We want a small charcoal grill for picnics and camping, for two to four people at a table. It's a proper rectangular one with a lid, not a throwaway tray. Plan on 50,000 a year. It ships as a kit and the buyer puts it together with ordinary hand tools. Standing ready to cook, it has to stay within 600 x 350 mm on the table and 350 mm high, and weigh no more than 4 kg empty. Once it's cold, people should be able to carry it in one hand without the lid coming off.

For cooking, I want at least 300 x 200 mm of grate that takes 5 kg of food spread over it, and no gap a sausage can fall through, so 20 mm at most. There should be 50 mm of headroom over the middle of the grate with the lid shut. One load of fuel is 1 kg of briquettes or half a kilo of lump charcoal. The cook must be able to turn the fire up and down from outside and choke it at the end. A finger should do it, with 15 N at most, and the setting must stay put. Keep the hot underside 60 mm or more off the table. It mustn't tip on a 10 degree slope. People will move it while it's lit, so give them 30 mm between any grip and the hot bodywork, and make each grip good for a 50 N pull. It will see rain, grease and rough car boots.

We're a mid-sized metal housewares firm. We have presses, wire and tube work, welding, machining and several finishing lines, and regular suppliers for plastics, rubber, castings and fasteners.

# The design

**What the fire and the cook ask for**

A kilo of briquettes fills about 1.6 litres, and half a kilo of lump about 2.5. The stand carries 50 N of food, 10 N of fuel and the grill's own 42 N, about 100 N in all. I design for a bowl at 300 C, a lid at 200 C and coals lying on metal at 500 C. That rules out paint on the body and any plastic touching it.

**Two pans**

The body could be a folded, welded box, a casting or a drawn pan. A box has seams at the corners, where enamel chips and grease collects. A 3 mm aluminium casting weighs 8.1 kg/m2 against 6.3 for 0.8 mm steel, and mass is already tight. At 50,000 a year drawing dies pay, so bowl and lid are drawn from 0.8 mm enamelling steel. The bowl is 376 x 227 mm and 96 deep. Its 23 mm corners are almost a quarter of the depth and its walls open by 1 degree, both for the draw. The holes are punched after drawing, so they stay round and in place. The pans' trimmed edges are brushed round, as enamel will not cover sharp ones.

The bowl's rim steps out into a 9 mm ledge for the grate and then up into a lip. The lid lies on that lip, with its skirt hanging outside to shed rain. A cold lid must drop onto a hot bowl, which grows by 394 x 13e-6 x 280 = 1.4 mm. The skirt therefore stands 1.2 mm off the lip on each side after enamelling, which leaves 1 mm of play in all.

**Grate and coals**

The grate is 21 stainless rods of 3 mm, 17 mm apart, resistance-welded across two 5 mm carriers. The rod ends lie on the ledge and the carriers hang inside the bowl, where they limit how far the grate can slide. Each rod takes 2.4 N over 225 mm: 2.4 x 225 / 8 / 2.65 = 25 MPa.

Coals on the bowl floor would lie mostly below the inlets, where little air reaches them, and cook the enamel, so they lie in a loose V-shaped tray of 0.6 mm enamelled steel. Its wings rest on the ends of the leg pins, which come through the walls anyway. Level with its edges it holds about 1.8 litres; lump charcoal heaps above that, with 39 mm left up to the rods. The long edges turn up to 8 mm above the inlets, so no coal lies against a hole. A pierced tray would feed air through the heap but drop embers on the floor. I keep it solid and let air rise round its edges and through a notch at each end. The notches also let the tray drop past the handle screws, whose tips reach 2.6 mm inside its ends.

**Air you can set with a finger**

Each long wall has four 18 mm inlets, and one stainless strip covers all four. A stroke of 19 mm, just over a hole diameter, puts blank metal over every hole. The finger tab is turned out of the strip's second opening, so only a knob has to be fixed to it. The tab hides about a quarter of that hole, and the inlets total about 19 cm2.

If a plain screw clamped the strip, it would jam or rattle and crush the enamel. I use shoulder screws whose nuts tighten against the shoulder through a backing washer. A wave washer then presses the strip with 5.2 N at each of two screws. It rubs on two faces, so the force when greasy is 2 x 2 x 5.2 x 0.1 to 0.25 = 2 to 5 N.

On the lid, a strip would need two guide screws and a long clear run. A 69 mm disc needs one screw and fits between the handle and the lid's end. Three holes open or shut in 60 degrees. The disc is dished, so its lock nut springs the rim onto the lid. A silicone cap covers the tab's end. With two discs the outlets total 15 cm2.

**Legs that also lock the lid**

Fixed feet would leave the packed grill 310 mm tall and still need latches for the lid. Folding legs bring it to 239 mm and can be the latches. Each leg is one 5.5 mm cold-drawn low-carbon wire, chrome-plated, with ten bends: pin, crank, strut, runner, crossbar, and the same mirrored. The pins spring into holes in the long walls. Low-carbon wire takes the tight 5.5 mm centreline radius.

Standing, the runners of both legs lie in line, and a stainless channel pushed over them at front and back stops either leg swinging. The channel is 0.5 mm strip so that it can spring. Its flanges are formed a degree closed, and beads grip the crossbars. Each pin carries 26 N, 37 mm beyond the channel's end and 28 mm inside the runner. That gives 60 MPa of bending in the wire, about 70 with the twist; double that if only two pins bear.

To pack, the channels come off and go inside on the grate. The legs swing up round the end grips, which they clear by about 31 mm, and each crossbar snaps over a low rib in the lid. The bowl then hangs from the crossbars, with at most 21 N on each leg, besides the 25 N that springs it onto the lid. The bar lies 9.3 mm inside its pivot and 133.5 above it, so it pushes on the rib with at most 46 x 9.3 / 133.5 = 3.2 N.

**Grips off the heat**

All three handles are alike: a U of 14 x 3 mm stainless strip, with its turned-in ends trapped between two glass-filled nylon mouldings by one screw. Each leg of the strip conducts about 42e-6 x 15 x 240 / 0.055 = 2.7 W. On an end grip, a 50 N lift twists the base strip with 25 x 58.5 = 1,460 Nmm on each side. That is 40 MPa of shear, equal to about 70 MPa in tension, against roughly 210 for soft 304 when cold and about 110 at 300 C. A 2 mm strip would conduct a third less, but at 150 MPa it would bend when hot. Washers 24 mm across spread the load into the sheet.

**Putting it together**

We weld the grate, assemble the grips and cap the discs. The buyer bolts both sliders and the end handles to the bowl, springs in the legs and pushes on the channels. Tray and grate drop in. Discs and top handle go on the lid. Nuts are turned from inside, while a key or driver only holds the screw. Fasteners, washers and springs are bought.

**Check against the brief**

The sliders' knobs and the channels' cables, with the notches for them, are asked for below but are not in the model that follows yet; all must be before release.

- Size: met, 515 x 287 x 310 mm.
- Mass: missed, about 4.3 kg before knobs and cables. A 0.6 mm lid would save about a quarter of a kilo, but bending stress round its handle screws would rise by (0.8/0.6)² = 1.8, under enamel that cracks when the sheet flexes. I keep 0.8. Will the buyer take 4.3 kg and these?
- Grate: met, 343 x 240 mm. Gaps are 14 mm between rods and at most 17 at the ends.
- Food load: met in the rods, 25 MPa against about 90 for soft 304 at 500 C, and in the legs, at most 140 against some 300 for cold-drawn low-carbon wire; how far the thin channels give under it is to be tested.
- Headroom: met, 56 mm under the handle screws.
- Fuel: met for room. How evenly it burns over a solid tray is to be tested.
- Turning down and choking: to be tested. Metal lying on metal always leaks a little.
- Finger on a slider: missed. Its bare steel tab stands on a 300 C bowl and burns. It must carry a heat-proof knob that reaches further out, as the opening yields no longer tab; how far, and how hot that and the disc caps get, is to be tested.
- Damper force: not shown on the sliders. With the washer stack 0.2 mm off, each washer presses with up to 6.5 N, and I estimate 2 x 2 x 6.5 x 0.45 = 12 N dry, and about 1.5 N greasy, at a friction of 0.1. Washers half as stiff again would take it to 18 N. But dry steel can start at 0.6 or more, which is 16 N, so softer washers must be chosen on pulls measured dry and with baked-on grease. The discs depend on how the buyer sets their nuts; the instructions must say half a turn past contact. Whether greasy dampers stay where they are set is to be tested.
- Underside: met, 71 mm.
- Slope: met. Even with all the weight at the top of the grip, it tips at atan(123.5/310) = 22 degrees.
- Finger room: met, 39 mm to the sheet and about 40 from an end grip to the lid's skirt.
- Grip pull: not shown. The strip takes a lift, at about 70 MPa against 110 at 300 C, but the stress in the sheet round the screws must still be worked out. The hot strip, the enamel round the screws and how hot the grips get are to be tested.
- One-hand carrying: to be tested. The soft wire may take a set from repeated snapping over the rib.
- Hand tools: to be tested. The screws and nuts are ordinary sizes, but hand room at the handle screws is tight and needs a trial build.
- Rain, grease and car boots: not shown. Open outlets let rain in, knocks chip enamel and chrome wears at the pins. The plating must be proved in salt spray, and the packed grill in a drop and shaking trial.

Other weak spots: a sideways knock of about 90 N may bend a bracket if the bowl is held; the drop trial must settle the strip's width. The channels are loose and can be lost, and without them the legs can fold under a lit grill: each must hang by a thin steel cable from a leg's crank, beside the pivot, and the bowl's lip be notched for the cable, so that the channel can still go on the grate. Whether the cable snags is to be tested. The tray's enamel lies under 500 C coals and will wear on the pins: unless a firing trial clears it, the tray must be stainless. The grip shell has sharp inside corners, to be rounded before its mould is cut.

design.py (build123d, millimetres) builds the pieces and their assembly, and ends with product, the parts list, where each made piece names the folder of its shop programs. Its other words: bodies: what moves as one, the first standing still; joins: how the copies of a body hold; joints: a tree, each at 0 in the pose drawn; after: joints that move first; holds_by: the pair that keeps a setting, or hand, or load; loose: taken away before the rest moves; lifted: off the floor for this move; flexible: thin and springy; stops: copies that meet at the end of a range; order: each copy with the way it comes from, and how far; show: about six seconds of the product at work; comes_out: pulls right out; carries: the load of its use; yearly: how many are made in a year; spec: the ratings, loads, sizes and flows of such a product.

FILE: design.py
"""Portable charcoal grill: drawn bowl and lid, folding wire legs, four air dampers and three handles."""
from math import acos, cos, degrees, radians, sin, tan

from build123d import *


# Bowl and lid: drawn pans with a stepped rim; length, width and corner are outside sizes at the ledge
DRAFT, SHOULDER_R, ROOT_R, EDGE_R, LEDGE = 1, 21, 2.5, 2, 9
BOWL_L, BOWL_W, BOWL_CORNER, BOWL_DEPTH, BOWL_LIP = 376, 227, 23, 96, 9.4
LID_L, LID_W, LID_CORNER, LID_DEPTH, LID_SKIRT = 380.5, 231.5, 25, 62.5, 7  # the play in its skirt lets a cold lid drop over the lip of the hot bowl
BOWL_T, LID_T, SEAT_ROOM = 0.8, 0.8, 0.1  # sheet, and room for enamel on the lip
BOWL = BOWL_L, BOWL_W, BOWL_CORNER, BOWL_DEPTH, BOWL_LIP
LID = LID_L, LID_W, LID_CORNER, LID_DEPTH, LID_SKIRT
FLOOR_Z = 71
LEDGE_Z = FLOOR_Z + BOWL_DEPTH + BOWL_T
TOP_Z = FLOOR_Z + BOWL_DEPTH + BOWL_LIP + SEAT_ROOM + LID_T + LID_DEPTH
RIB_X, RIB_L, RIB_R, RIB_H = 156.5, 24, 4.5, 1.8
RIB_END = 2  # the ribs' ends slope
M4_HOLE, M6_HOLE, ENAMEL_ROOM = 4.5, 6.6, 0.4  # ISO 273 clearance holes, wider in enamelled sheet
LOCK_NUT_H = {4: 4.2, 5: 5.1, 6: 6}  # DIN 980 nuts by thread: all metal, for the heat

# Inlets and sliders
AIR_D, AIR_PITCH, AIR_X, AIR_Z = 18, 39, 36, 111
SLIDER_L, SLIDER_W, SLIDER_T, SLIDER_FLANGE, SLIDER_R, FLANGE_CORNER = 213, 28, 0.8, 3.6, 0.8, 1.5
STROKE, GUIDE_PITCH = 19, 184
SLOT_W = 6.7
WINDOW_X, WINDOW_W = -30, 19.5  # the second opening, out of which the finger tab is turned
FINGER_X, FINGER_W, FINGER_H, FINGER_NOSE = -14, 17, 13, 5.5
DOME_D, DOME_H, DOME_RIM = 10.5, 2.2, 0.6  # heads of the slider screws
WASHER_D, WASHER_T, WASHER_H, WASHER_FREE = 10, 0.105, 0.9, 1.45  # a wave washer under each head: the wall's two coats close it to 0.66, and it presses the slider with 5.2 N
SHIM_T = 0.3  # keeps the wave washer from sinking into the slot
NECK_D, NECK_L, NECK_HOLE = 6.5, WASHER_H + SHIM_T + SLIDER_T + BOWL_T, 7  # the screw's shoulder passes through slider and wall, so that the nut clamps no enamel
BACKING_D, BACKING_HOLE, BACKING_T = 15, 5.3, 1  # ISO 7093 washer inside the wall, which the nut draws tight on the shoulder

# Outlets and damper discs
VENT_X, VENT_CIRCLE, LEFT_DISC_TURN = 102, 20.5, 8
SHUT_TURN = 60  # half the pitch of the three holes; the tab stands midway between two
DISC_D, DISH_D, DISH_RUN, BOSS_D, BOSS_H, DISC_T, DISC_R = 69, 63.5, 0.5, 11.5, 1, 0.8, 0.8
DISH_H = 0.4  # room under the disc, which the nut draws nearly shut
TAB_W, TAB_ANGLE, TAB_BARE = 11, 45, 4
CAP_L, CAP_W, CAP_T, CAP_EDGE = 14.5, 18.5, 5, 0.8
TAB_IN, TAB_CORNER, POCKET_T, CAP_STRETCH = 9, 0.8, 0.7, 1  # the cap's pocket is smaller than the tab
BARB_L, BARB_H = 4, 0.8  # a barb in each edge of the tab keeps the cap on
TAB_X = DISC_D / 2 + 2 * DISC_R * tan(radians(TAB_ANGLE / 2))

# Legs and channels
WIRE, WIRE_END, PIVOT_X, PIVOT_Z, SPLAY = 5.5, 0.5, 161, 109, 18
WIRE_R = 5.5  # the bender's least radius
CRANK_Y, CRANK, RUNNER_Y = 114, 17, 140
PIN_L, PIN_HOLE = 18, 6.2  # short enough to be sprung into the bowl without a set
CHANNEL_L, CHANNEL_W, CHANNEL_CORNER = 247, 21.5, 3
CHANNEL_T, FLANGE_PRELOAD = 0.5, 1  # thin enough to spring: each flange is bent so many degrees further than it sits, and the wire opens them 0.9 at the beads
CHANNEL_R = 2.3  # two bends with a narrow flat between them
CHANNEL_PLAY = 0.3  # at the web it is so much wider than the wire
BEAD_L, BEAD_W, BEAD_H, BEAD_Y = 40, 1.5, 0.6, 14.5  # a bead in the lower flange presses each crossbar on the upper one with 22 N
RUNNER_Z = CHANNEL_T + WIRE / 2
PAST_CENTRE = 4  # degrees past plumb at which the folded leg's crossbar has sprung over the lid's rib
REACH = (TOP_Z + WIRE / 2 - PIVOT_Z) / cos(radians(PAST_CENTRE))  # from pivot to crossbar, which then lies on the lid
FOOT_PRELOAD = 1  # degrees by which each foot is bent further than it sits when folded: the crossbar presses on the lid with 25 N
TUCK = degrees(acos((PIVOT_Z - RUNNER_Z) / REACH))  # standing, the crossbar is so far in from plumb
CROSSBAR_X, FOLD = PIVOT_X - REACH * sin(radians(TUCK)), TUCK + 180 + PAST_CENTRE

# Handles; heights are from the bracket's base
HANDLE_Z, HANDLE_PITCH = 132, 67
NUT_WASHER_D, NUT_WASHER_T = 24, 1.5  # captive on each nut: it stands still on the enamel, and backs the sheet
BRACKET_L, BRACKET_W, BRACKET_T = 102, 14, 3  # thick enough for a 50 N lift at 300 C
BRACKET_R = 3  # the strip's least bend radius
SOCKET_Z, SEAM_Z, CROWN_Z, ARCH_Z, HEEL_Z = 39.5, 57, 70, 54.5, 42
GRIP_W, GRIP_SIDE_R, GRIP_END_R, GRIP_EDGE_R, CROWN_ALONG_R, CROWN_ACROSS_R = 26, 450, 9, 5.5, 480, 20
ARCH_X, SEAM_X, SOCKET_IN, SOCKET_OUT, CHEEK_X, CHEEK_TAPER, RECESS_D = 28, 36.5, 41.5, 54, 65, 3, 9
SCALLOPS, BELLY_W, BELLY_R, HEEL_W = [(0, 47), (16.5, 50), (27, 48.5), (36, 52)], 19.5, 2.5, 16
RETURN_L = 14  # the bracket's ends turn in, and are trapped between shell and finger rest
GRIP_WALL, GRIP_PLAY, GRIP_RIB, GRIP_RIB_X = 2.4, 0.25, 1.4, 42
HEEL_X = BRACKET_L / 2 - BRACKET_T - BRACKET_R
SEAT_Z, POST_Z, POST_D, PILOT_D, SCREW_HOLE = 63, 61, 7.5, 3, 3.9  # for the 3.5 tapping screw in the recess

# Grate and charcoal tray
RODS, ROD_D, ROD_L, ROD_PITCH, ROD_END = 21, 3, 240, 17, 0.4
CARRIER_D, CARRIER_L, CARRIER_Y = 5, 372, 88  # the rods lie on the ledge, the carriers hang inside the bowl
SET_DOWN = 0.05
TRAY_L, TRAY_W, TRAY_T, TRAY_SLOPE, TRAY_R, TRAY_CORNER = 354, 218, 0.6, 12, 1, 8  # the bowl's corners locate it
RIM_Y, RIM_ANGLE = 100, 60  # its long edges turn up in front of the inlets, and end above them
NOTCH_L, NOTCH_W, NOTCH_R = 10, 100, 3  # its ends pass the handles' screws and nuts wherever it lies
TRAY_Z = PIVOT_Z + WIRE / 2 - (CRANK_Y - PIN_L + WIRE_END) * tan(radians(TRAY_SLOPE))  # its wings lie on the tips of the leg pins

# Faces that carry other pieces, and their holes
LEAN = radians(DRAFT)
SIDE_WALL = Plane((AIR_X, -BOWL_W / 2 + (FLOOR_Z + BOWL_DEPTH - AIR_Z) * tan(LEAN), AIR_Z - FLOOR_Z), (1, 0, 0), (0, -cos(LEAN), -sin(LEAN)))
END_WALL = Plane((BOWL_L / 2 - (FLOOR_Z + BOWL_DEPTH - HANDLE_Z) * tan(LEAN), 0, HANDLE_Z - FLOOR_Z), (0, 1, 0), (cos(LEAN), 0, -sin(LEAN)))
TAB_FACE = Plane(Location((TAB_X, 0, 0), (0, -TAB_ANGLE, 0)))
BOTH_WAYS = [Rot(0, 0, 0), Rot(0, 0, 180)]
AIR_HOLES = GridLocations(AIR_PITCH, 0, 4, 1).locations
GUIDE_HOLES = GridLocations(GUIDE_PITCH, 0, 2, 1).locations
HANDLE_HOLES = GridLocations(HANDLE_PITCH, 0, 2, 1).locations
DISC_HOLES = PolarLocations(VENT_CIRCLE, 3, SHUT_TURN).locations
VENTS = [turn * Pos(VENT_X, 0) * Rot(0, 0, SHUT_TURN) for turn in BOTH_WAYS]
BOWL_HOLES = [(turn * wall.location * spot, d) for turn in BOTH_WAYS for wall, spots, d in (
    (SIDE_WALL, AIR_HOLES, AIR_D),
    (SIDE_WALL, GUIDE_HOLES, NECK_HOLE),
    (END_WALL, HANDLE_HOLES, M6_HOLE + ENAMEL_ROOM),
    (Plane.XZ.offset(-SIDE_WALL.origin.Y), [Pos(x, PIVOT_Z - FLOOR_Z) for x in (-PIVOT_X, PIVOT_X)], PIN_HOLE)) for spot in spots]
LID_HOLES = [*((vent * spot, AIR_D) for vent in VENTS for spot in DISC_HOLES),
             *((vent, M4_HOLE + ENAMEL_ROOM) for vent in VENTS),
             *((spot, M6_HOLE + ENAMEL_ROOM) for spot in HANDLE_HOLES)]


def strip_section(plane, points, thickness, radius):
    """The section of bent sheet, left of a line through its outer corners; radius is the inner one."""
    with BuildSketch(plane) as section:
        with BuildLine():
            FilletPolyline(points, radius=radius + thickness)
            offset(amount=thickness, side=Side.LEFT)
        make_face()
    return section.sketch


def drafted(sketch, z0, z1, angle=DRAFT):
    """The sketch, laid at z0 and drawn to z1, narrowing by the draft angle."""
    start = Plane.XY.offset(z0)
    prisms = [Solid.extrude(start * face, (0, 0, z1 - z0)) for face in sketch.faces()]
    return [prism.draft(prism.faces().filter_by(Plane.XY, reverse=True), start, angle if z1 > z0 else -angle) for prism in prisms]


def peg(d, z0, z1, angle=DRAFT):
    with BuildSketch() as end:
        Circle(d / 2)
    return drafted(end.sketch, z0, z1, angle)


def pan(length, width, corner, depth, lip, wall=0):
    """All that a drawn pan encloses, mouth up; with wall, the room inside it."""
    with BuildPart() as body:
        with BuildSketch(mode=Mode.PRIVATE) as mouth:
            RectangleRounded(length - 2 * wall, width - 2 * wall, corner - wall)
        add(drafted(mouth.sketch, depth + wall, wall))
        with BuildSketch(Plane.XY.offset(depth + wall)):
            RectangleRounded(length + 2 * (LEDGE - wall), width + 2 * (LEDGE - wall), corner + LEDGE - wall)
        extrude(amount=lip - wall)
        fillet(body.faces().filter_by(Plane.XY).sort_by(Axis.Z)[1].inner_wires()[0].edges(), ROOT_R + wall)
        fillet(body.faces().filter_by(Plane.XY).sort_by(Axis.Z)[1].outer_wire().edges(), EDGE_R - wall)
        fillet(body.faces().sort_by(Axis.Z)[0].edges(), SHOULDER_R - wall)
    return body.part


def make_bowl():
    """Fire bowl: the grate lies on its ledge, the lid on its lip."""
    with BuildPart() as bowl:
        add(pan(*BOWL))
        add(pan(*BOWL, BOWL_T), mode=Mode.SUBTRACT)
        for place, d in BOWL_HOLES:
            with Locations(place):
                Cylinder(d / 2, 4 * BOWL_T, mode=Mode.SUBTRACT)
    return bowl.part


def lid_ribs(wall=0):
    """The two ribs over which the folded legs snap; with wall, the room inside them."""
    with BuildPart() as ribs:
        with Locations((-RIB_X, 0, RIB_R - RIB_H), (RIB_X, 0, RIB_R - RIB_H)):
            Cylinder(RIB_R - wall, RIB_L - 2 * wall, rotation=(90, 0, 90))
        chamfer(ribs.edges().filter_by(GeomType.CIRCLE), RIB_END + wall * (tan(radians(22.5)) - 1))
        split(bisect_by=Plane.XY.offset(wall), keep=Keep.BOTTOM)
    return ribs.part


def make_lid():
    """Mouth up, as it is drawn in the press."""
    with BuildPart() as lid:
        add([pan(*LID), lid_ribs()])
        add([pan(*LID, LID_T), lid_ribs(LID_T)], mode=Mode.SUBTRACT)
        for place, d in LID_HOLES:
            with Locations(place):
                Hole(d / 2)
    return lid.part


def tray_section(half_width):
    knee = RIM_Y * tan(radians(TRAY_SLOPE))
    top = knee + (half_width - RIM_Y) * tan(radians(RIM_ANGLE))
    return strip_section(Plane.YZ, [(-half_width, top), (-RIM_Y, knee), (0, 0), (RIM_Y, knee), (half_width, top)], TRAY_T, TRAY_R)


def make_tray():
    """A shallow V that holds the coals off the floor and the inlets; air rises through its notches and round its edges"""
    with BuildPart() as tray:
        extrude(tray_section(TRAY_W / 2), TRAY_L / 2, both=True)
        with BuildSketch(Plane.XZ):
            RectangleRounded(TRAY_L, 2 * tray.part.bounding_box().max.Z, TRAY_CORNER)
        extrude(amount=TRAY_W, both=True, mode=Mode.INTERSECT)
        with BuildSketch():
            with GridLocations(TRAY_L, 0, 2, 1):
                RectangleRounded(2 * NOTCH_L, NOTCH_W, NOTCH_R)
        extrude(amount=BOWL_DEPTH, mode=Mode.SUBTRACT)
    return tray.part


def make_rod(d=ROD_D, length=ROD_L):
    with BuildPart() as rod:
        Cylinder(d / 2, length)
        chamfer(rod.edges().filter_by(GeomType.CIRCLE), ROD_END)
    return rod.part


def make_carrier():
    return make_rod(CARRIER_D, CARRIER_L)


def slider_window():
    """The second air opening, with a relief on each side of the finger tab's root."""
    relief = (WINDOW_W - FINGER_W) / 2
    back = WINDOW_X + FINGER_NOSE
    with BuildSketch() as window:
        with BuildLine():
            side = Polyline((back, -WINDOW_W / 2), (FINGER_X, -WINDOW_W / 2), (FINGER_X, WINDOW_W / 2), (back, WINDOW_W / 2))
            ThreePointArc(side @ 0, (WINDOW_X, 0), side @ 1)
        make_face()
        with Locations(*((FINGER_X, way * (FINGER_W + relief) / 2) for way in (-1, 1))):
            Circle(relief / 2)
    return window.sketch


def make_slider():
    """Its origin is the middle of the four air openings, on the face that lies on the bowl."""
    edge, tab = SLIDER_W / 2, FINGER_X - SLIDER_R - SLIDER_T
    with BuildPart() as slider:
        section = [(-edge, SLIDER_FLANGE), (-edge, 0), (edge, 0), (edge, SLIDER_FLANGE)]
        extrude(strip_section(Plane.YZ.offset(STROKE / 2), section, SLIDER_T, SLIDER_R), SLIDER_L / 2, both=True)
        fillet(slider.edges().filter_by(Axis.Y).group_by(Axis.Z)[-1], FLANGE_CORNER)
        with BuildSketch():
            add(slider_window())
            with Locations(AIR_HOLES[0], *AIR_HOLES[2:]):
                Circle(AIR_D / 2)
            with Locations([spot * Pos(STROKE / 2, 0) for spot in GUIDE_HOLES]):
                SlotCenterToCenter(STROKE, SLOT_W)
        extrude(amount=SLIDER_T, mode=Mode.SUBTRACT)
        # Finger tab, turned out of the window
        extrude(strip_section(Plane.XZ, [(tab, FINGER_H - FINGER_NOSE), (tab, 0), (FINGER_X + 1, 0)], SLIDER_T, SLIDER_R), FINGER_W / 2, both=True)
        with BuildSketch(Plane.YZ.offset(tab)):
            with BuildLine():
                chord = Line((-FINGER_W / 2, FINGER_H - FINGER_NOSE), (FINGER_W / 2, FINGER_H - FINGER_NOSE))
                ThreePointArc(chord @ 0, (0, FINGER_H), chord @ 1)
            make_face()
        extrude(amount=SLIDER_T, dir=(1, 0, 0))
    return slider.part


def disc_section():
    """Half the dished disc: boss, raised face, and the rim that rubs on the lid."""
    top = DISH_H + BOSS_H
    with BuildSketch(Plane.XZ) as section:
        with BuildLine():
            Polyline((0, top), (BOSS_D / 2, top), (BOSS_D / 2 + BOSS_H, DISH_H), (DISH_D / 2, DISH_H), (DISH_D / 2 + DISH_RUN, 0), (DISC_D / 2, 0))
            offset(amount=DISC_T, side=Side.LEFT)
        make_face()
    return section.sketch


def tab_section(length, root=DISC_D / 2 - 0.6):
    tip = TAB_FACE.from_local_coords((length, 0))
    return strip_section(Plane.XZ, [(root, 0), (TAB_X, 0), (tip.X, tip.Z)], DISC_T, DISC_R)


def make_disc():
    """A dished spring: half a turn of the lock nut past contact presses its rim on the lid with about 20 N."""
    with BuildPart() as disc:
        extrude(tab_section(TAB_BARE + TAB_IN), TAB_W / 2, both=True)
        fillet(disc.edges().filter_by(Axis(TAB_FACE.origin, TAB_FACE.z_dir)), TAB_CORNER)
        with BuildSketch(TAB_FACE):
            heel = TAB_BARE + (TAB_IN + BARB_L) / 2
            Polygon((heel - BARB_L, TAB_W / 2), (heel, TAB_W / 2 - BARB_H), (heel, TAB_W / 2), align=None)
            mirror(about=Plane.XZ)
        extrude(amount=DISC_T, both=True, mode=Mode.SUBTRACT)
        revolve(disc_section(), Axis.Z)
        Hole(M4_HOLE / 2)
        with Locations(DISC_HOLES):
            Hole(AIR_D / 2)
    return disc.part


def make_cap():
    """Silicone pad, stretched over the disc's tab; its mouth lies at z = 0."""
    with BuildPart() as cap:
        Box(CAP_T, CAP_W, CAP_L, align=(Align.CENTER, Align.CENTER, Align.MIN))
        chamfer(cap.edges(), CAP_EDGE)
        with BuildSketch():
            Rectangle(POCKET_T, TAB_W - CAP_STRETCH)
        extrude(amount=TAB_IN, mode=Mode.SUBTRACT)
    return cap.part


def leg_corners():
    """The wire from tip to tip, about the pivot: pin, crank, knee, strut, runner, crossbar, and back."""
    drop, splay = PIVOT_Z - RUNNER_Z, radians(SPLAY)
    knee_x, knee_z = CRANK * sin(splay), -CRANK * cos(splay)
    half = [(0, PIN_L - CRANK_Y, 0), (0, -CRANK_Y, 0), (knee_x, -CRANK_Y - CRANK, knee_z), (knee_x, -RUNNER_Y, knee_z),
            (drop * tan(splay), -RUNNER_Y, -drop), (CROSSBAR_X - PIVOT_X, -RUNNER_Y, -drop)]
    return [Vector(p) for p in half] + [Vector(x, -y, z) for x, y, z in reversed(half)]


def make_leg():
    """One springy, cold-drawn wire. Folded up, its crossbar lies behind the rib and holds the lid shut."""
    with BuildPart() as leg:
        with BuildLine() as path:
            FilletPolyline(leg_corners(), radius=WIRE_R)
        with BuildSketch(Plane.XZ.offset(CRANK_Y - PIN_L)):
            Circle(WIRE / 2)
        sweep(path=path.wire())
        chamfer([face.edge() for face in leg.faces().filter_by(GeomType.PLANE)], WIRE_END)
    return leg.part


def make_channel():
    """Holds the runners of both legs in line. Its origin lies on their axis, and it opens toward +y."""
    mouth, top = CHANNEL_W - RUNNER_Z, RUNNER_Z + CHANNEL_PLAY
    with BuildPart() as channel:
        section = [(mouth, top), (-RUNNER_Z, top), (-RUNNER_Z, -RUNNER_Z), (mouth, -RUNNER_Z)]
        extrude(strip_section(Plane.YZ, section, CHANNEL_T, CHANNEL_R), CHANNEL_L / 2, both=True)
        fillet(channel.edges().filter_by(Axis.Z).group_by(Axis.Y)[-1], CHANNEL_CORNER)
        for z, mode in (CHANNEL_T - RUNNER_Z, Mode.ADD), (-RUNNER_Z, Mode.SUBTRACT):
            with BuildSketch(Plane.XY.offset(z)):
                with Locations((-CROSSBAR_X, BEAD_Y), (CROSSBAR_X, BEAD_Y)):
                    SlotOverall(BEAD_L + 2 * BEAD_H, BEAD_W + 2 * BEAD_H)
            extrude(amount=BEAD_H, taper=45, mode=mode)
    return channel.part


def make_bracket():
    """A U of strip that stands the grip off the hot sheet."""
    x, top = BRACKET_L / 2, SEAM_Z + BRACKET_T
    with BuildPart() as bracket:
        section = [(RETURN_L - x, top), (-x, top), (-x, 0), (x, 0), (x, top), (x - RETURN_L, top)]
        extrude(strip_section(Plane.XZ, section, BRACKET_T, BRACKET_R), BRACKET_W / 2, both=True)
        with Locations(HANDLE_HOLES):
            Hole(M6_HOLE / 2)
    return bracket.part


def grip_plan(wall=0):
    """The grip's outline at the seam: two long arcs and round ends."""
    with BuildSketch() as plan:
        with Locations((0, GRIP_W / 2 - GRIP_SIDE_R)):
            Circle(GRIP_SIDE_R - wall)
        with Locations((0, GRIP_SIDE_R - GRIP_W / 2)):
            Circle(GRIP_SIDE_R - wall, mode=Mode.INTERSECT)
        fillet(plan.vertices(), GRIP_END_R - wall)
    return plan.sketch


def grip_back(wall=0):
    """The crowned back of the grip, above the seam; with wall, the room inside it."""
    axis = Axis((0, 0, CROWN_Z - CROWN_ALONG_R), (0, 1, 0))
    with BuildSketch(Plane.YZ) as crown:
        with Locations(Location((0, CROWN_Z - CROWN_ACROSS_R), -90)):
            Circle(CROWN_ACROSS_R - wall)
    with BuildPart() as back:
        add(drafted(grip_plan(wall), SEAM_Z, CROWN_Z + 1))
        revolve(crown.sketch.rotate(axis, -15), axis, 30, mode=Mode.INTERSECT)
        fillet(back.faces().filter_by(GeomType.TORUS).edges(), GRIP_EDGE_R - wall)
    return back.part


def finger_arch(wall=0):
    """The opening for the hand between the two sockets, wider by wall."""
    x, z = SOCKET_IN + wall, ARCH_Z + wall
    with BuildPart() as arch:
        with BuildSketch(Plane.XZ):
            with BuildLine():
                side = Bezier((x, SOCKET_Z), (x - 0.5, z), (ARCH_X, z))
                Polyline(side @ 1, (0, z), (0, SOCKET_Z), side @ 0)
            make_face()
            mirror(about=Plane.YZ)
        extrude(amount=GRIP_W, both=True)
    return arch.part

def shell_hollow():
    """The room under the shell, between its cheeks, end walls, ribs and screw well"""
    play = 2 * GRIP_PLAY + 2 * (SEAM_Z - SOCKET_Z) * tan(radians(DRAFT / 2))
    with BuildSketch() as rooms:
        Rectangle(2 * SEAM_X + play, 2 * GRIP_W)
        Rectangle(2 * HEEL_X + play, HEEL_W + play)
        Rectangle(BRACKET_L + play, BRACKET_W + play)
        with GridLocations(2 * SOCKET_OUT + GRIP_W, 0, 2, 1):
            Rectangle(GRIP_W, BRACKET_W + play)
    with BuildSketch() as ribs:
        with GridLocations(2 * GRIP_RIB_X, 0, 2, 1):
            Rectangle(GRIP_RIB, GRIP_W)
    with BuildPart() as hollow:
        add(grip_back(GRIP_WALL))
        with Locations((0, 0, SEAM_Z)):
            Box(GRIP_SIDE_R, GRIP_SIDE_R, SEAM_Z, align=(Align.CENTER, Align.CENTER, Align.MAX))
        add(drafted(rooms.sketch, SOCKET_Z, CROWN_Z, DRAFT / 2), mode=Mode.INTERSECT)
        add(drafted(ribs.sketch, SEAM_Z + BRACKET_T, CROWN_Z, -DRAFT), mode=Mode.SUBTRACT)
        add(peg(RECESS_D + 2 * GRIP_RIB, POST_Z, CROWN_Z, -DRAFT), mode=Mode.SUBTRACT)
    return hollow.part

def make_shell():
    """The grip's back, with a socket at each end that sits over a corner of the bracket."""
    with BuildPart() as shell:
        add(drafted(grip_plan(), SEAM_Z, SOCKET_Z, CHEEK_TAPER))
        with BuildSketch(Plane.XZ):
            with BuildLine():
                cheek = Bezier((SOCKET_OUT + 0.1, HEEL_Z), (SOCKET_OUT + 0.6, ARCH_Z), (CHEEK_X, SEAM_Z))
                Polyline(cheek @ 1, (0, SEAM_Z), (0, SOCKET_Z), (SOCKET_OUT, SOCKET_Z), cheek @ 0)
            make_face()
            mirror(about=Plane.YZ)
        extrude(amount=GRIP_W, both=True, mode=Mode.INTERSECT)
        add(grip_back())
        add([finger_arch(), shell_hollow()], mode=Mode.SUBTRACT)
        add(peg(RECESS_D, CROWN_Z + 1, SEAT_Z), mode=Mode.SUBTRACT)
        Hole(SCREW_HOLE / 2)
    return shell.part


def belly(wall=0):
    """The scalloped underside of the grip; with wall, the room inside it."""
    wave = [(-x, z + wall) for x, z in SCALLOPS[:0:-1]] + [(x, z + wall) for x, z in SCALLOPS]
    with BuildSketch() as plan:
        Rectangle(2 * (wave[-1][0] - wall), BELLY_W - 2 * wall)
    with BuildPart() as body:
        add(drafted(plan.sketch, SEAM_Z, HEEL_Z))
        with BuildSketch(Plane.XZ):
            with BuildLine():
                Spline(wave)
                Polyline(wave[-1], (SEAM_X, SOCKET_Z), (-SEAM_X, SOCKET_Z), wave[0])
            make_face()
        extrude(amount=GRIP_W, both=True, mode=Mode.SUBTRACT)
        fillet(body.edges().filter_by(lambda e: e.length > SEAM_X and e.center().Z < ARCH_Z), max(BELLY_R - wall, 1))
    return body.part


def make_rest():
    """Finger rest: lies under the bracket's turned-in ends, and takes the grip screw in its post."""
    floor = SCALLOPS[0][1] + GRIP_WALL
    with BuildSketch() as plan:
        Rectangle(2 * (SEAM_X - GRIP_PLAY), 2 * GRIP_W)
        Rectangle(2 * HEEL_X, HEEL_W)
    with BuildSketch() as trough:
        RectangleRounded(2 * (HEEL_X - GRIP_WALL), HEEL_W - 2 * GRIP_WALL, 1)
    with BuildPart() as hollow:
        add(drafted(trough.sketch, SEAM_Z, HEEL_Z + GRIP_WALL))
        add(finger_arch(GRIP_WALL), mode=Mode.SUBTRACT)
        add(belly(GRIP_WALL))
    with BuildPart() as rest:
        add(drafted(plan.sketch, SEAM_Z, HEEL_Z))
        add(drafted(grip_plan(), SEAM_Z, HEEL_Z, CHEEK_TAPER), mode=Mode.INTERSECT)
        add(finger_arch(), mode=Mode.SUBTRACT)
        add(belly())
        add(hollow.part, mode=Mode.SUBTRACT)
        add(peg(POST_D, POST_Z, floor - 0.5, -DRAFT))
        add(peg(PILOT_D, POST_Z, floor, DRAFT / 2), mode=Mode.SUBTRACT)
    return rest.part


def make_cap_screw(d, length, head, key):
    """ISO 4762."""
    with BuildPart() as screw:
        Cylinder(head / 2, d, align=(Align.CENTER, Align.CENTER, Align.MIN))
        Cylinder(d / 2, length, align=(Align.CENTER, Align.CENTER, Align.MAX))
        rims = screw.edges().filter_by(GeomType.CIRCLE).sort_by(Axis.Z)
        chamfer([rims[0], rims[-1]], d / 10)
        with BuildSketch(Plane.XY.offset(d)):
            RegularPolygon(key / 2, 6, major_radius=False)
        extrude(amount=-0.55 * d, mode=Mode.SUBTRACT)
    return screw.part


def make_nut(d, flats):
    """DIN 980."""
    height = LOCK_NUT_H[d]
    with BuildPart() as nut:
        Cylinder(0.6 * flats, height, align=(Align.CENTER, Align.CENTER, Align.MIN))
        chamfer(nut.edges().filter_by(GeomType.CIRCLE), 0.09 * flats)
        with BuildSketch():
            RegularPolygon(flats / 2, 6, major_radius=False)
            Circle(d / 2, mode=Mode.SUBTRACT)
        extrude(amount=height, mode=Mode.INTERSECT)
    return nut.part


def make_ring(d, hole, t):
    with BuildPart() as ring:
        Cylinder(d / 2, t, align=(Align.CENTER, Align.CENTER, Align.MIN))
        Hole(hole / 2)
    return ring.part


def make_handle_nut():
    """A lock nut M6, with its captive washer."""
    with BuildPart() as nut:
        add(make_ring(NUT_WASHER_D, M6_HOLE, NUT_WASHER_T))
        with Locations((0, 0, NUT_WASHER_T)):
            add(make_nut(6, 10))
    return nut.part


def cross_recess(screw_top, span):
    with BuildPart() as recess:
        with BuildSketch(Plane.XY.offset(screw_top)):
            Rectangle(span, span / 4)
            Rectangle(span / 4, span)
        extrude(amount=-0.45 * span)
        with Locations((0, 0, screw_top)):
            Cone(span / 6, 0.6 * span, 0.45 * span, align=(Align.CENTER, Align.CENTER, Align.MAX), mode=Mode.INTERSECT)
    return recess.part


def make_domed_screw(head, high, rim, shank, cross):
    """A screw with a domed head and a cross recess; shank is its outline below the head."""
    with BuildPart() as screw:
        with BuildSketch(Plane.XZ):
            with BuildLine():
                TangentArc((0, high), (head / 2, rim), tangent=(1, 0))
                Polyline((head / 2, rim), (head / 2, 0), *shank, (0, shank[-1][1]), (0, high))
            make_face()
        revolve(axis=Axis.Z)
        add(cross_recess(high, cross), mode=Mode.SUBTRACT)
    return screw.part


# Places in the product
BOWL_AT = Pos(0, 0, FLOOR_Z)
LID_TOP = Pos(0, 0, TOP_Z)
FLIP = Rot(180, 0, 0)
SLIDERS = [BOWL_AT * turn * SIDE_WALL.location for turn in BOTH_WAYS]
HANDLES = [LID_TOP, *(BOWL_AT * turn * END_WALL.location for turn in BOTH_WAYS)]
DISCS = [LID_TOP * VENTS[0], LID_TOP * VENTS[1] * Rot(0, 0, LEFT_DISC_TURN - 2 * SHUT_TURN)]
CAP_ON_TAB = TAB_FACE.location * Pos(TAB_BARE, 0, DISC_T / 2) * Rot(0, 90, 0)
BOSS_Z = DISH_H + BOSS_H + DISC_T

if __name__ == "__main__":
    slider, disc, cap, leg, channel = make_slider(), make_disc(), make_cap(), make_leg(), make_channel()
    bracket, shell, rest, rod, carrier = make_bracket(), make_shell(), make_rest(), make_rod(), make_carrier()
    screw_m4, screw_m6 = make_cap_screw(4, 10, 7, 3), make_cap_screw(6, 16, 10, 5)
    nut_m4, nut_m5, nut_m6 = make_nut(4, 7), make_nut(5, 8), make_handle_nut()
    guide_screw = make_domed_screw(DOME_D, DOME_H, DOME_RIM, [(NECK_D / 2, 0), (NECK_D / 2, -NECK_L), (2.5, -NECK_L), (2.5, -9.5), (2, -10)], 4.6)
    washer = make_ring(WASHER_D, SLOT_W, WASHER_H)
    shim, backing = make_ring(WASHER_D, SLOT_W, SHIM_T), make_ring(BACKING_D, BACKING_HOLE, BACKING_T)
    grip_screw = make_domed_screw(6.6, 2.9, 1.4, [(1.75, 0), (1.75, -10.2), (0.35, -13)], 3.8)
    assembly = Compound(children=[
        BOWL_AT * make_bowl(),  # Bowl-1
        LID_TOP * FLIP * make_lid(),  # Lid-1
        Pos(0, 0, TRAY_Z) * make_tray(),  # Charcoal tray-1
        *[Pos(0, 0, LEDGE_Z + ROD_D / 2) * spot * Rot(90, 0, 90) * rod for spot in GridLocations(ROD_PITCH, 0, RODS, 1)],  # Grate rod
        *[Pos(0, y, LEDGE_Z - CARRIER_D / 2 + SET_DOWN) * Rot(0, 90, 0) * carrier for y in (-CARRIER_Y, CARRIER_Y)],  # Grate carrier
        *[turn * Pos(PIVOT_X, 0, PIVOT_Z) * leg for turn in BOTH_WAYS],  # Leg
        *[turn * Pos(0, -RUNNER_Y, RUNNER_Z) * channel for turn in BOTH_WAYS],  # Channel
        *[place * slider for place in SLIDERS],  # Slider
        *[place * spot * Pos(0, 0, NECK_L - BOWL_T) * guide_screw for place in SLIDERS for spot in GUIDE_HOLES],  # Slider screw
        *[place * spot * Pos(0, 0, SLIDER_T) * shim for place in SLIDERS for spot in GUIDE_HOLES],  # Slider shim
        *[place * spot * Pos(0, 0, SLIDER_T + SHIM_T) * washer for place in SLIDERS for spot in GUIDE_HOLES],  # Slider spring washer
        *[place * spot * Pos(0, 0, -BOWL_T) * FLIP * backing for place in SLIDERS for spot in GUIDE_HOLES],  # Slider backing washer
        *[place * spot * Pos(0, 0, -BOWL_T - BACKING_T) * FLIP * nut_m5 for place in SLIDERS for spot in GUIDE_HOLES],  # Slider nut
        *[place * disc for place in DISCS],  # Damper disc
        *[place * CAP_ON_TAB * cap for place in DISCS],  # Tab cap
        *[place * Pos(0, 0, BOSS_Z) * screw_m4 for place in DISCS],  # Disc screw
        *[place * Pos(0, 0, -LID_T) * FLIP * nut_m4 for place in DISCS],  # Disc nut
        *[place * bracket for place in HANDLES],  # Handle bracket
        *[place * shell for place in HANDLES],  # Grip shell
        *[place * rest for place in HANDLES],  # Finger rest
        *[place * Pos(0, 0, SEAT_Z) * grip_screw for place in HANDLES],  # Grip screw
        *[place * spot * Pos(0, 0, BRACKET_T) * screw_m6 for place in HANDLES for spot in HANDLE_HOLES],  # Handle screw
        *[place * spot * Pos(0, 0, -t) * FLIP * nut_m6 for place, t in zip(HANDLES, (LID_T, BOWL_T, BOWL_T)) for spot in HANDLE_HOLES],  # Handle nut
    ])


def copies(name, first, last):
    return [f"{name}-{n}" for n in range(first, last + 1)]


def pair(name, n):
    return copies(name, 2 * n - 1, 2 * n)


def bolt_on(out, *layers, nuts, washers=None):
    """The layers go on from outside; the nuts are turned from inside, while key or driver only holds the screw."""
    return [*({"put": layer, "from": out, "travel": 20} for layer in layers), *({"put": layer, "from": -out, "travel": 15} for layer in (washers, nuts) if layer)]


def lock_nut(d, pitch, extra="", start=0):
    return {"bought": f"all-metal prevailing-torque lock nut M{d}, DIN 980{extra}", **STAINLESS,
            "threads": [{"male": False, "d": d, "pitch": pitch, "from": [0, 0, start], "to": [0, 0, start + LOCK_NUT_H[d]]}]}


def fit_slider(n):
    return bolt_on(Plane(SLIDERS[n - 1]).z_dir, [f"Slider-{n}"], pair("Slider shim", n), pair("Slider spring washer", n), pair("Slider screw", n),
                   washers=pair("Slider backing washer", n), nuts=pair("Slider nut", n))


def fit_handle(n):
    at, (bracket, rest, shell, screw) = Plane(HANDLES[n - 1]), HANDLE_PARTS[n - 1]
    steps = [{"put": [bracket]}, {"put": [rest], "from": at.y_dir, "travel": 30}, *({"put": [piece], "from": at.z_dir, "travel": 25} for piece in (shell, screw))]
    return [{"group": f"handle {n}", "steps": steps}, *bolt_on(at.z_dir, [f"@handle {n}"], pair("Handle screw", n), nuts=pair("Handle nut", n))]


def fit_disc(n):
    steps = [{"put": [f"Damper disc-{n}"]}, {"put": [f"Tab cap-{n}"], "from": Plane(DISCS[n - 1] * CAP_ON_TAB).z_dir, "travel": 15}]
    return [{"group": f"disc {n}", "steps": steps}, *bolt_on(UP, [f"@disc {n}"], [f"Disc screw-{n}"], nuts=[f"Disc nut-{n}"])]


UP, ENDS, SIDES = Vector(0, 0, 1), [(1, "right"), (2, "left")], [(1, "front"), (2, "rear")]
GRATE_RODS = copies("Grate rod", 1, RODS)
HANDLE_PARTS = [[f"{name}-{n}" for name in ("Handle bracket", "Finger rest", "Grip shell", "Grip screw")] for n in (1, 2, 3)]
LID_LIFT, GRATE_LIFT, TRAY_LIFT, CHANNEL_PULL = 160, 80, 100, 40
SHUT = {"front slider": STROKE, "rear slider": STROKE, "right disc": SHUT_TURN, "left disc": SHUT_TURN - LEFT_DISC_TURN}
UNLOCKED = {f"{side} channel": CHANNEL_PULL for n, side in SIDES}
STAINLESS = {"material": "stainless steel 304", "finish": "stainless steel"}
ENAMELLED = {"material": "steel DC01", "finish": "dark grey enamel"}  # ordered as the deep-drawing enamelling grade DC04EK of EN 10209

product = {
    "name": "Portable charcoal grill",
    "yearly": 50000,
    "pieces": {
        "Bowl": {"folder": "bowl", **ENAMELLED},
        "Lid": {"folder": "lid", **ENAMELLED},
        "Charcoal tray": {"folder": "tray", **ENAMELLED},
        "Grate rod": {"folder": "rod", **STAINLESS},
        "Grate carrier": {"folder": "carrier", **STAINLESS},
        "Leg": {"folder": "leg", "material": "cold-heading steel C10C", "finish": "chrome"},
        "Channel": {"folder": "channel", **STAINLESS, "flexible": True},
        "Slider": {"folder": "slider", **STAINLESS},
        "Damper disc": {"folder": "disc", **STAINLESS},
        "Tab cap": {"folder": "cap", "material": "silicone", "finish": "black rubber"},
        "Handle bracket": {"folder": "bracket", **STAINLESS},
        "Grip shell": {"folder": "shell", "material": "PA6-GF30", "finish": "black plastic"},
        "Finger rest": {"folder": "rest", "material": "PA6-GF30", "finish": "black plastic"},
        "Grip screw": {"bought": "TAPPING 3.5x13", **STAINLESS},
        "Handle screw": {"bought": "ISO4762 M6x16", **STAINLESS},
        "Handle nut": lock_nut(6, 1, f", with captive washer {NUT_WASHER_D} x {NUT_WASHER_T}", NUT_WASHER_T),
        "Disc screw": {"bought": "ISO4762 M4x10", **STAINLESS},
        "Disc nut": lock_nut(4, 0.7),
        "Slider screw": {"bought": f"truss head shoulder screw M5x10, shoulder {NECK_D} x {NECK_L:.1f}, cross recess", **STAINLESS,
                         "threads": [{"male": True, "d": 5, "pitch": 0.8, "from": [0, 0, -NECK_L], "to": [0, 0, -10]}]},
        "Slider spring washer": {"bought": f"wave spring washer {SLOT_W} x {WASHER_D} x {WASHER_T}, three turns crest to crest, free height {WASHER_FREE}, 5.2 N",
                                 "material": "stainless spring steel 301", "finish": "stainless steel", "flexible": True},
        "Slider shim": {"bought": f"shim washer {SLOT_W} x {WASHER_D} x {SHIM_T}", "material": "stainless spring steel 301", "finish": "stainless steel"},
        "Slider backing washer": {"bought": f"large washer ISO7093 M5, {BACKING_D} x {BACKING_T}, A2, 200 HV", **STAINLESS},
        "Slider nut": lock_nut(5, 0.8),
    },
    "bodies": {
        "bowl": ["Bowl-1"],
        "lid": ["Lid-1", *HANDLE_PARTS[0], *pair("Handle screw", 1), *pair("Handle nut", 1), *pair("Disc screw", 1), *pair("Disc nut", 1)],
        "grate": [*GRATE_RODS, *copies("Grate carrier", 1, 2)],
        "tray": ["Charcoal tray-1"],
        **{f"{side} disc": [f"Damper disc-{n}", f"Tab cap-{n}"] for n, side in ENDS},
        **{f"{side} leg": [f"Leg-{n}"] for n, side in ENDS},
        **{f"{side} slider": [f"Slider-{n}"] for n, side in SIDES},
        **{f"{side} channel": [f"Channel-{n}"] for n, side in SIDES},
    },
    "joins": [
        *[[rod, carrier, "weld"] for rod in GRATE_RODS for carrier in copies("Grate carrier", 1, 2)],  # resistance welds at the crossings
        *[[f"Tab cap-{n}", f"Damper disc-{n}", "press"] for n in (1, 2)],  # stretched over the barbs
    ],
    "joints": [
        # Lid, grate and tray have no guides: they lie loose, and are lifted right out in that order
        {"name": "lid", "type": "slide", "on": "bowl", "moves": "lid", "at": [0, 0, TOP_Z], "axis": UP, "range": [0, LID_LIFT], "comes_out": True, "holds_by": "hand"},
        {"name": "grate", "type": "slide", "on": "bowl", "moves": "grate", "at": [0, 0, LEDGE_Z], "axis": UP, "range": [0, GRATE_LIFT],
         "comes_out": True, "holds_by": "hand", "after": {"lid": LID_LIFT}},
        {"name": "tray", "type": "slide", "on": "bowl", "moves": "tray", "at": [0, 0, TRAY_Z], "axis": UP, "range": [0, TRAY_LIFT],
         "comes_out": True, "holds_by": "hand", "after": {"lid": LID_LIFT, "grate": GRATE_LIFT}},
        *[{"name": f"{side} disc", "type": "hinge", "on": "lid", "moves": f"{side} disc", "at": DISCS[n - 1].position, "axis": UP,
           "holds_by": [f"Disc screw-{n}", f"Damper disc-{n}"]} for n, side in ENDS],
        *[{"name": f"{side} slider", "type": "slide", "on": "bowl", "moves": f"{side} slider", "at": SLIDERS[n - 1].position, "axis": [(-1) ** n, 0, 0],
           "range": [0, STROKE], "holds_by": [f"Slider shim-{2 * n}", f"Slider-{n}"]} for n, side in SIDES],
        # Each channel grips both legs, not the bowl, and pulls right off
        *[{"name": f"{side} channel", "type": "slide", "on": "bowl", "moves": f"{side} channel", "at": [0, (-1) ** n * RUNNER_Y, RUNNER_Z], "axis": [0, (-1) ** n, 0],
           "range": [0, CHANNEL_PULL], "loose": True} for n, side in SIDES],
        # Both channels hold a standing leg; folding, its wire gives 1.5 mm beyond its preload to pass the rib, which then holds it
        *[{"name": f"{side} leg", "type": "hinge", "on": "bowl", "moves": f"{side} leg", "at": [-(-1) ** n * PIVOT_X, 0, PIVOT_Z], "axis": [0, (-1) ** n, 0],
           "range": [0, FOLD], "after": UNLOCKED, "lifted": True, "holds_by": ["Channel-1", f"Leg-{n}"]} for n, side in ENDS],
    ],
    "stops": [
        *[{"joint": f"{side} slider", "at": at, "between": [f"Slider-{n}", f"Slider screw-{2 * n}"]} for n, side in SIDES for at in (0, STROKE)],
        *[{"joint": f"{side} leg", "at": FOLD, "between": [f"Leg-{n}", "Lid-1"]} for n, side in ENDS],
    ],
    "order": [
        {"put": ["Bowl-1"]},
        *fit_slider(1), *fit_slider(2), *fit_handle(2), *fit_handle(3),
        *[{"put": [f"Leg-{n}"], "from": -UP, "travel": 60} for n in (1, 2)],  # one pin is hooked into its hole, and the other is sprung in by hand
        *[{"put": [f"Channel-{n}"], "from": [0, (-1) ** n, 0], "travel": 30} for n in (1, 2)],
        {"put": ["Charcoal tray-1"], "from": UP, "travel": 100},
        {"group": "grate", "steps": [{"put": copies("Grate carrier", 1, 2)}, {"put": GRATE_RODS, "from": UP, "travel": 20}]},
        {"put": ["@grate"], "from": UP, "travel": 30},
        {"group": "lid", "steps": [{"put": ["Lid-1"]}, *fit_disc(1), *fit_disc(2), *fit_handle(1)]},
        {"put": ["@lid"], "from": UP, "travel": 30},
    ],
    "show": [
        {"move": {"lid": LID_LIFT}, "seconds": 0.8},
        {"move": {"grate": GRATE_LIFT}, "seconds": 0.6},
        {"move": {"grate": 0}, "seconds": 0.5},
        {"move": {"lid": 0}, "seconds": 0.7},
        {"move": SHUT, "seconds": 1.3},
        {"move": UNLOCKED, "seconds": 0.5},
        {"move": {"right leg": FOLD, "left leg": FOLD}, "seconds": 1.7},
    ],
    "carries": [{"on": GRATE_RODS, "newtons": 50}, {"on": ["Charcoal tray-1"], "newtons": 12}],
    "spec": {
        "size": [515, 287, 310], "grams": 4300, "hot": {"Charcoal tray-1": 500, "Bowl-1": 300, "Lid-1": 200},
        "work": [{"drive": f"{side} slider", "by": "finger", "out": f"{side} slider", "travel": STROKE} for n, side in SIDES],
        "loads": [{"on": f"Grip shell-{n}", "newtons": 50, "way": UP} for n in (1, 2, 3)],
        "flows": [{"of": "air", "in": SLIDERS[0].position + (AIR_PITCH / 2, -1, 0), "out": (DISCS[0] * DISC_HOLES[0]).position + (0, 0, 2), "bore": 15,
                   "open": {"front slider": 0, "right disc": 0}, "shut": SHUT}],
    },
}
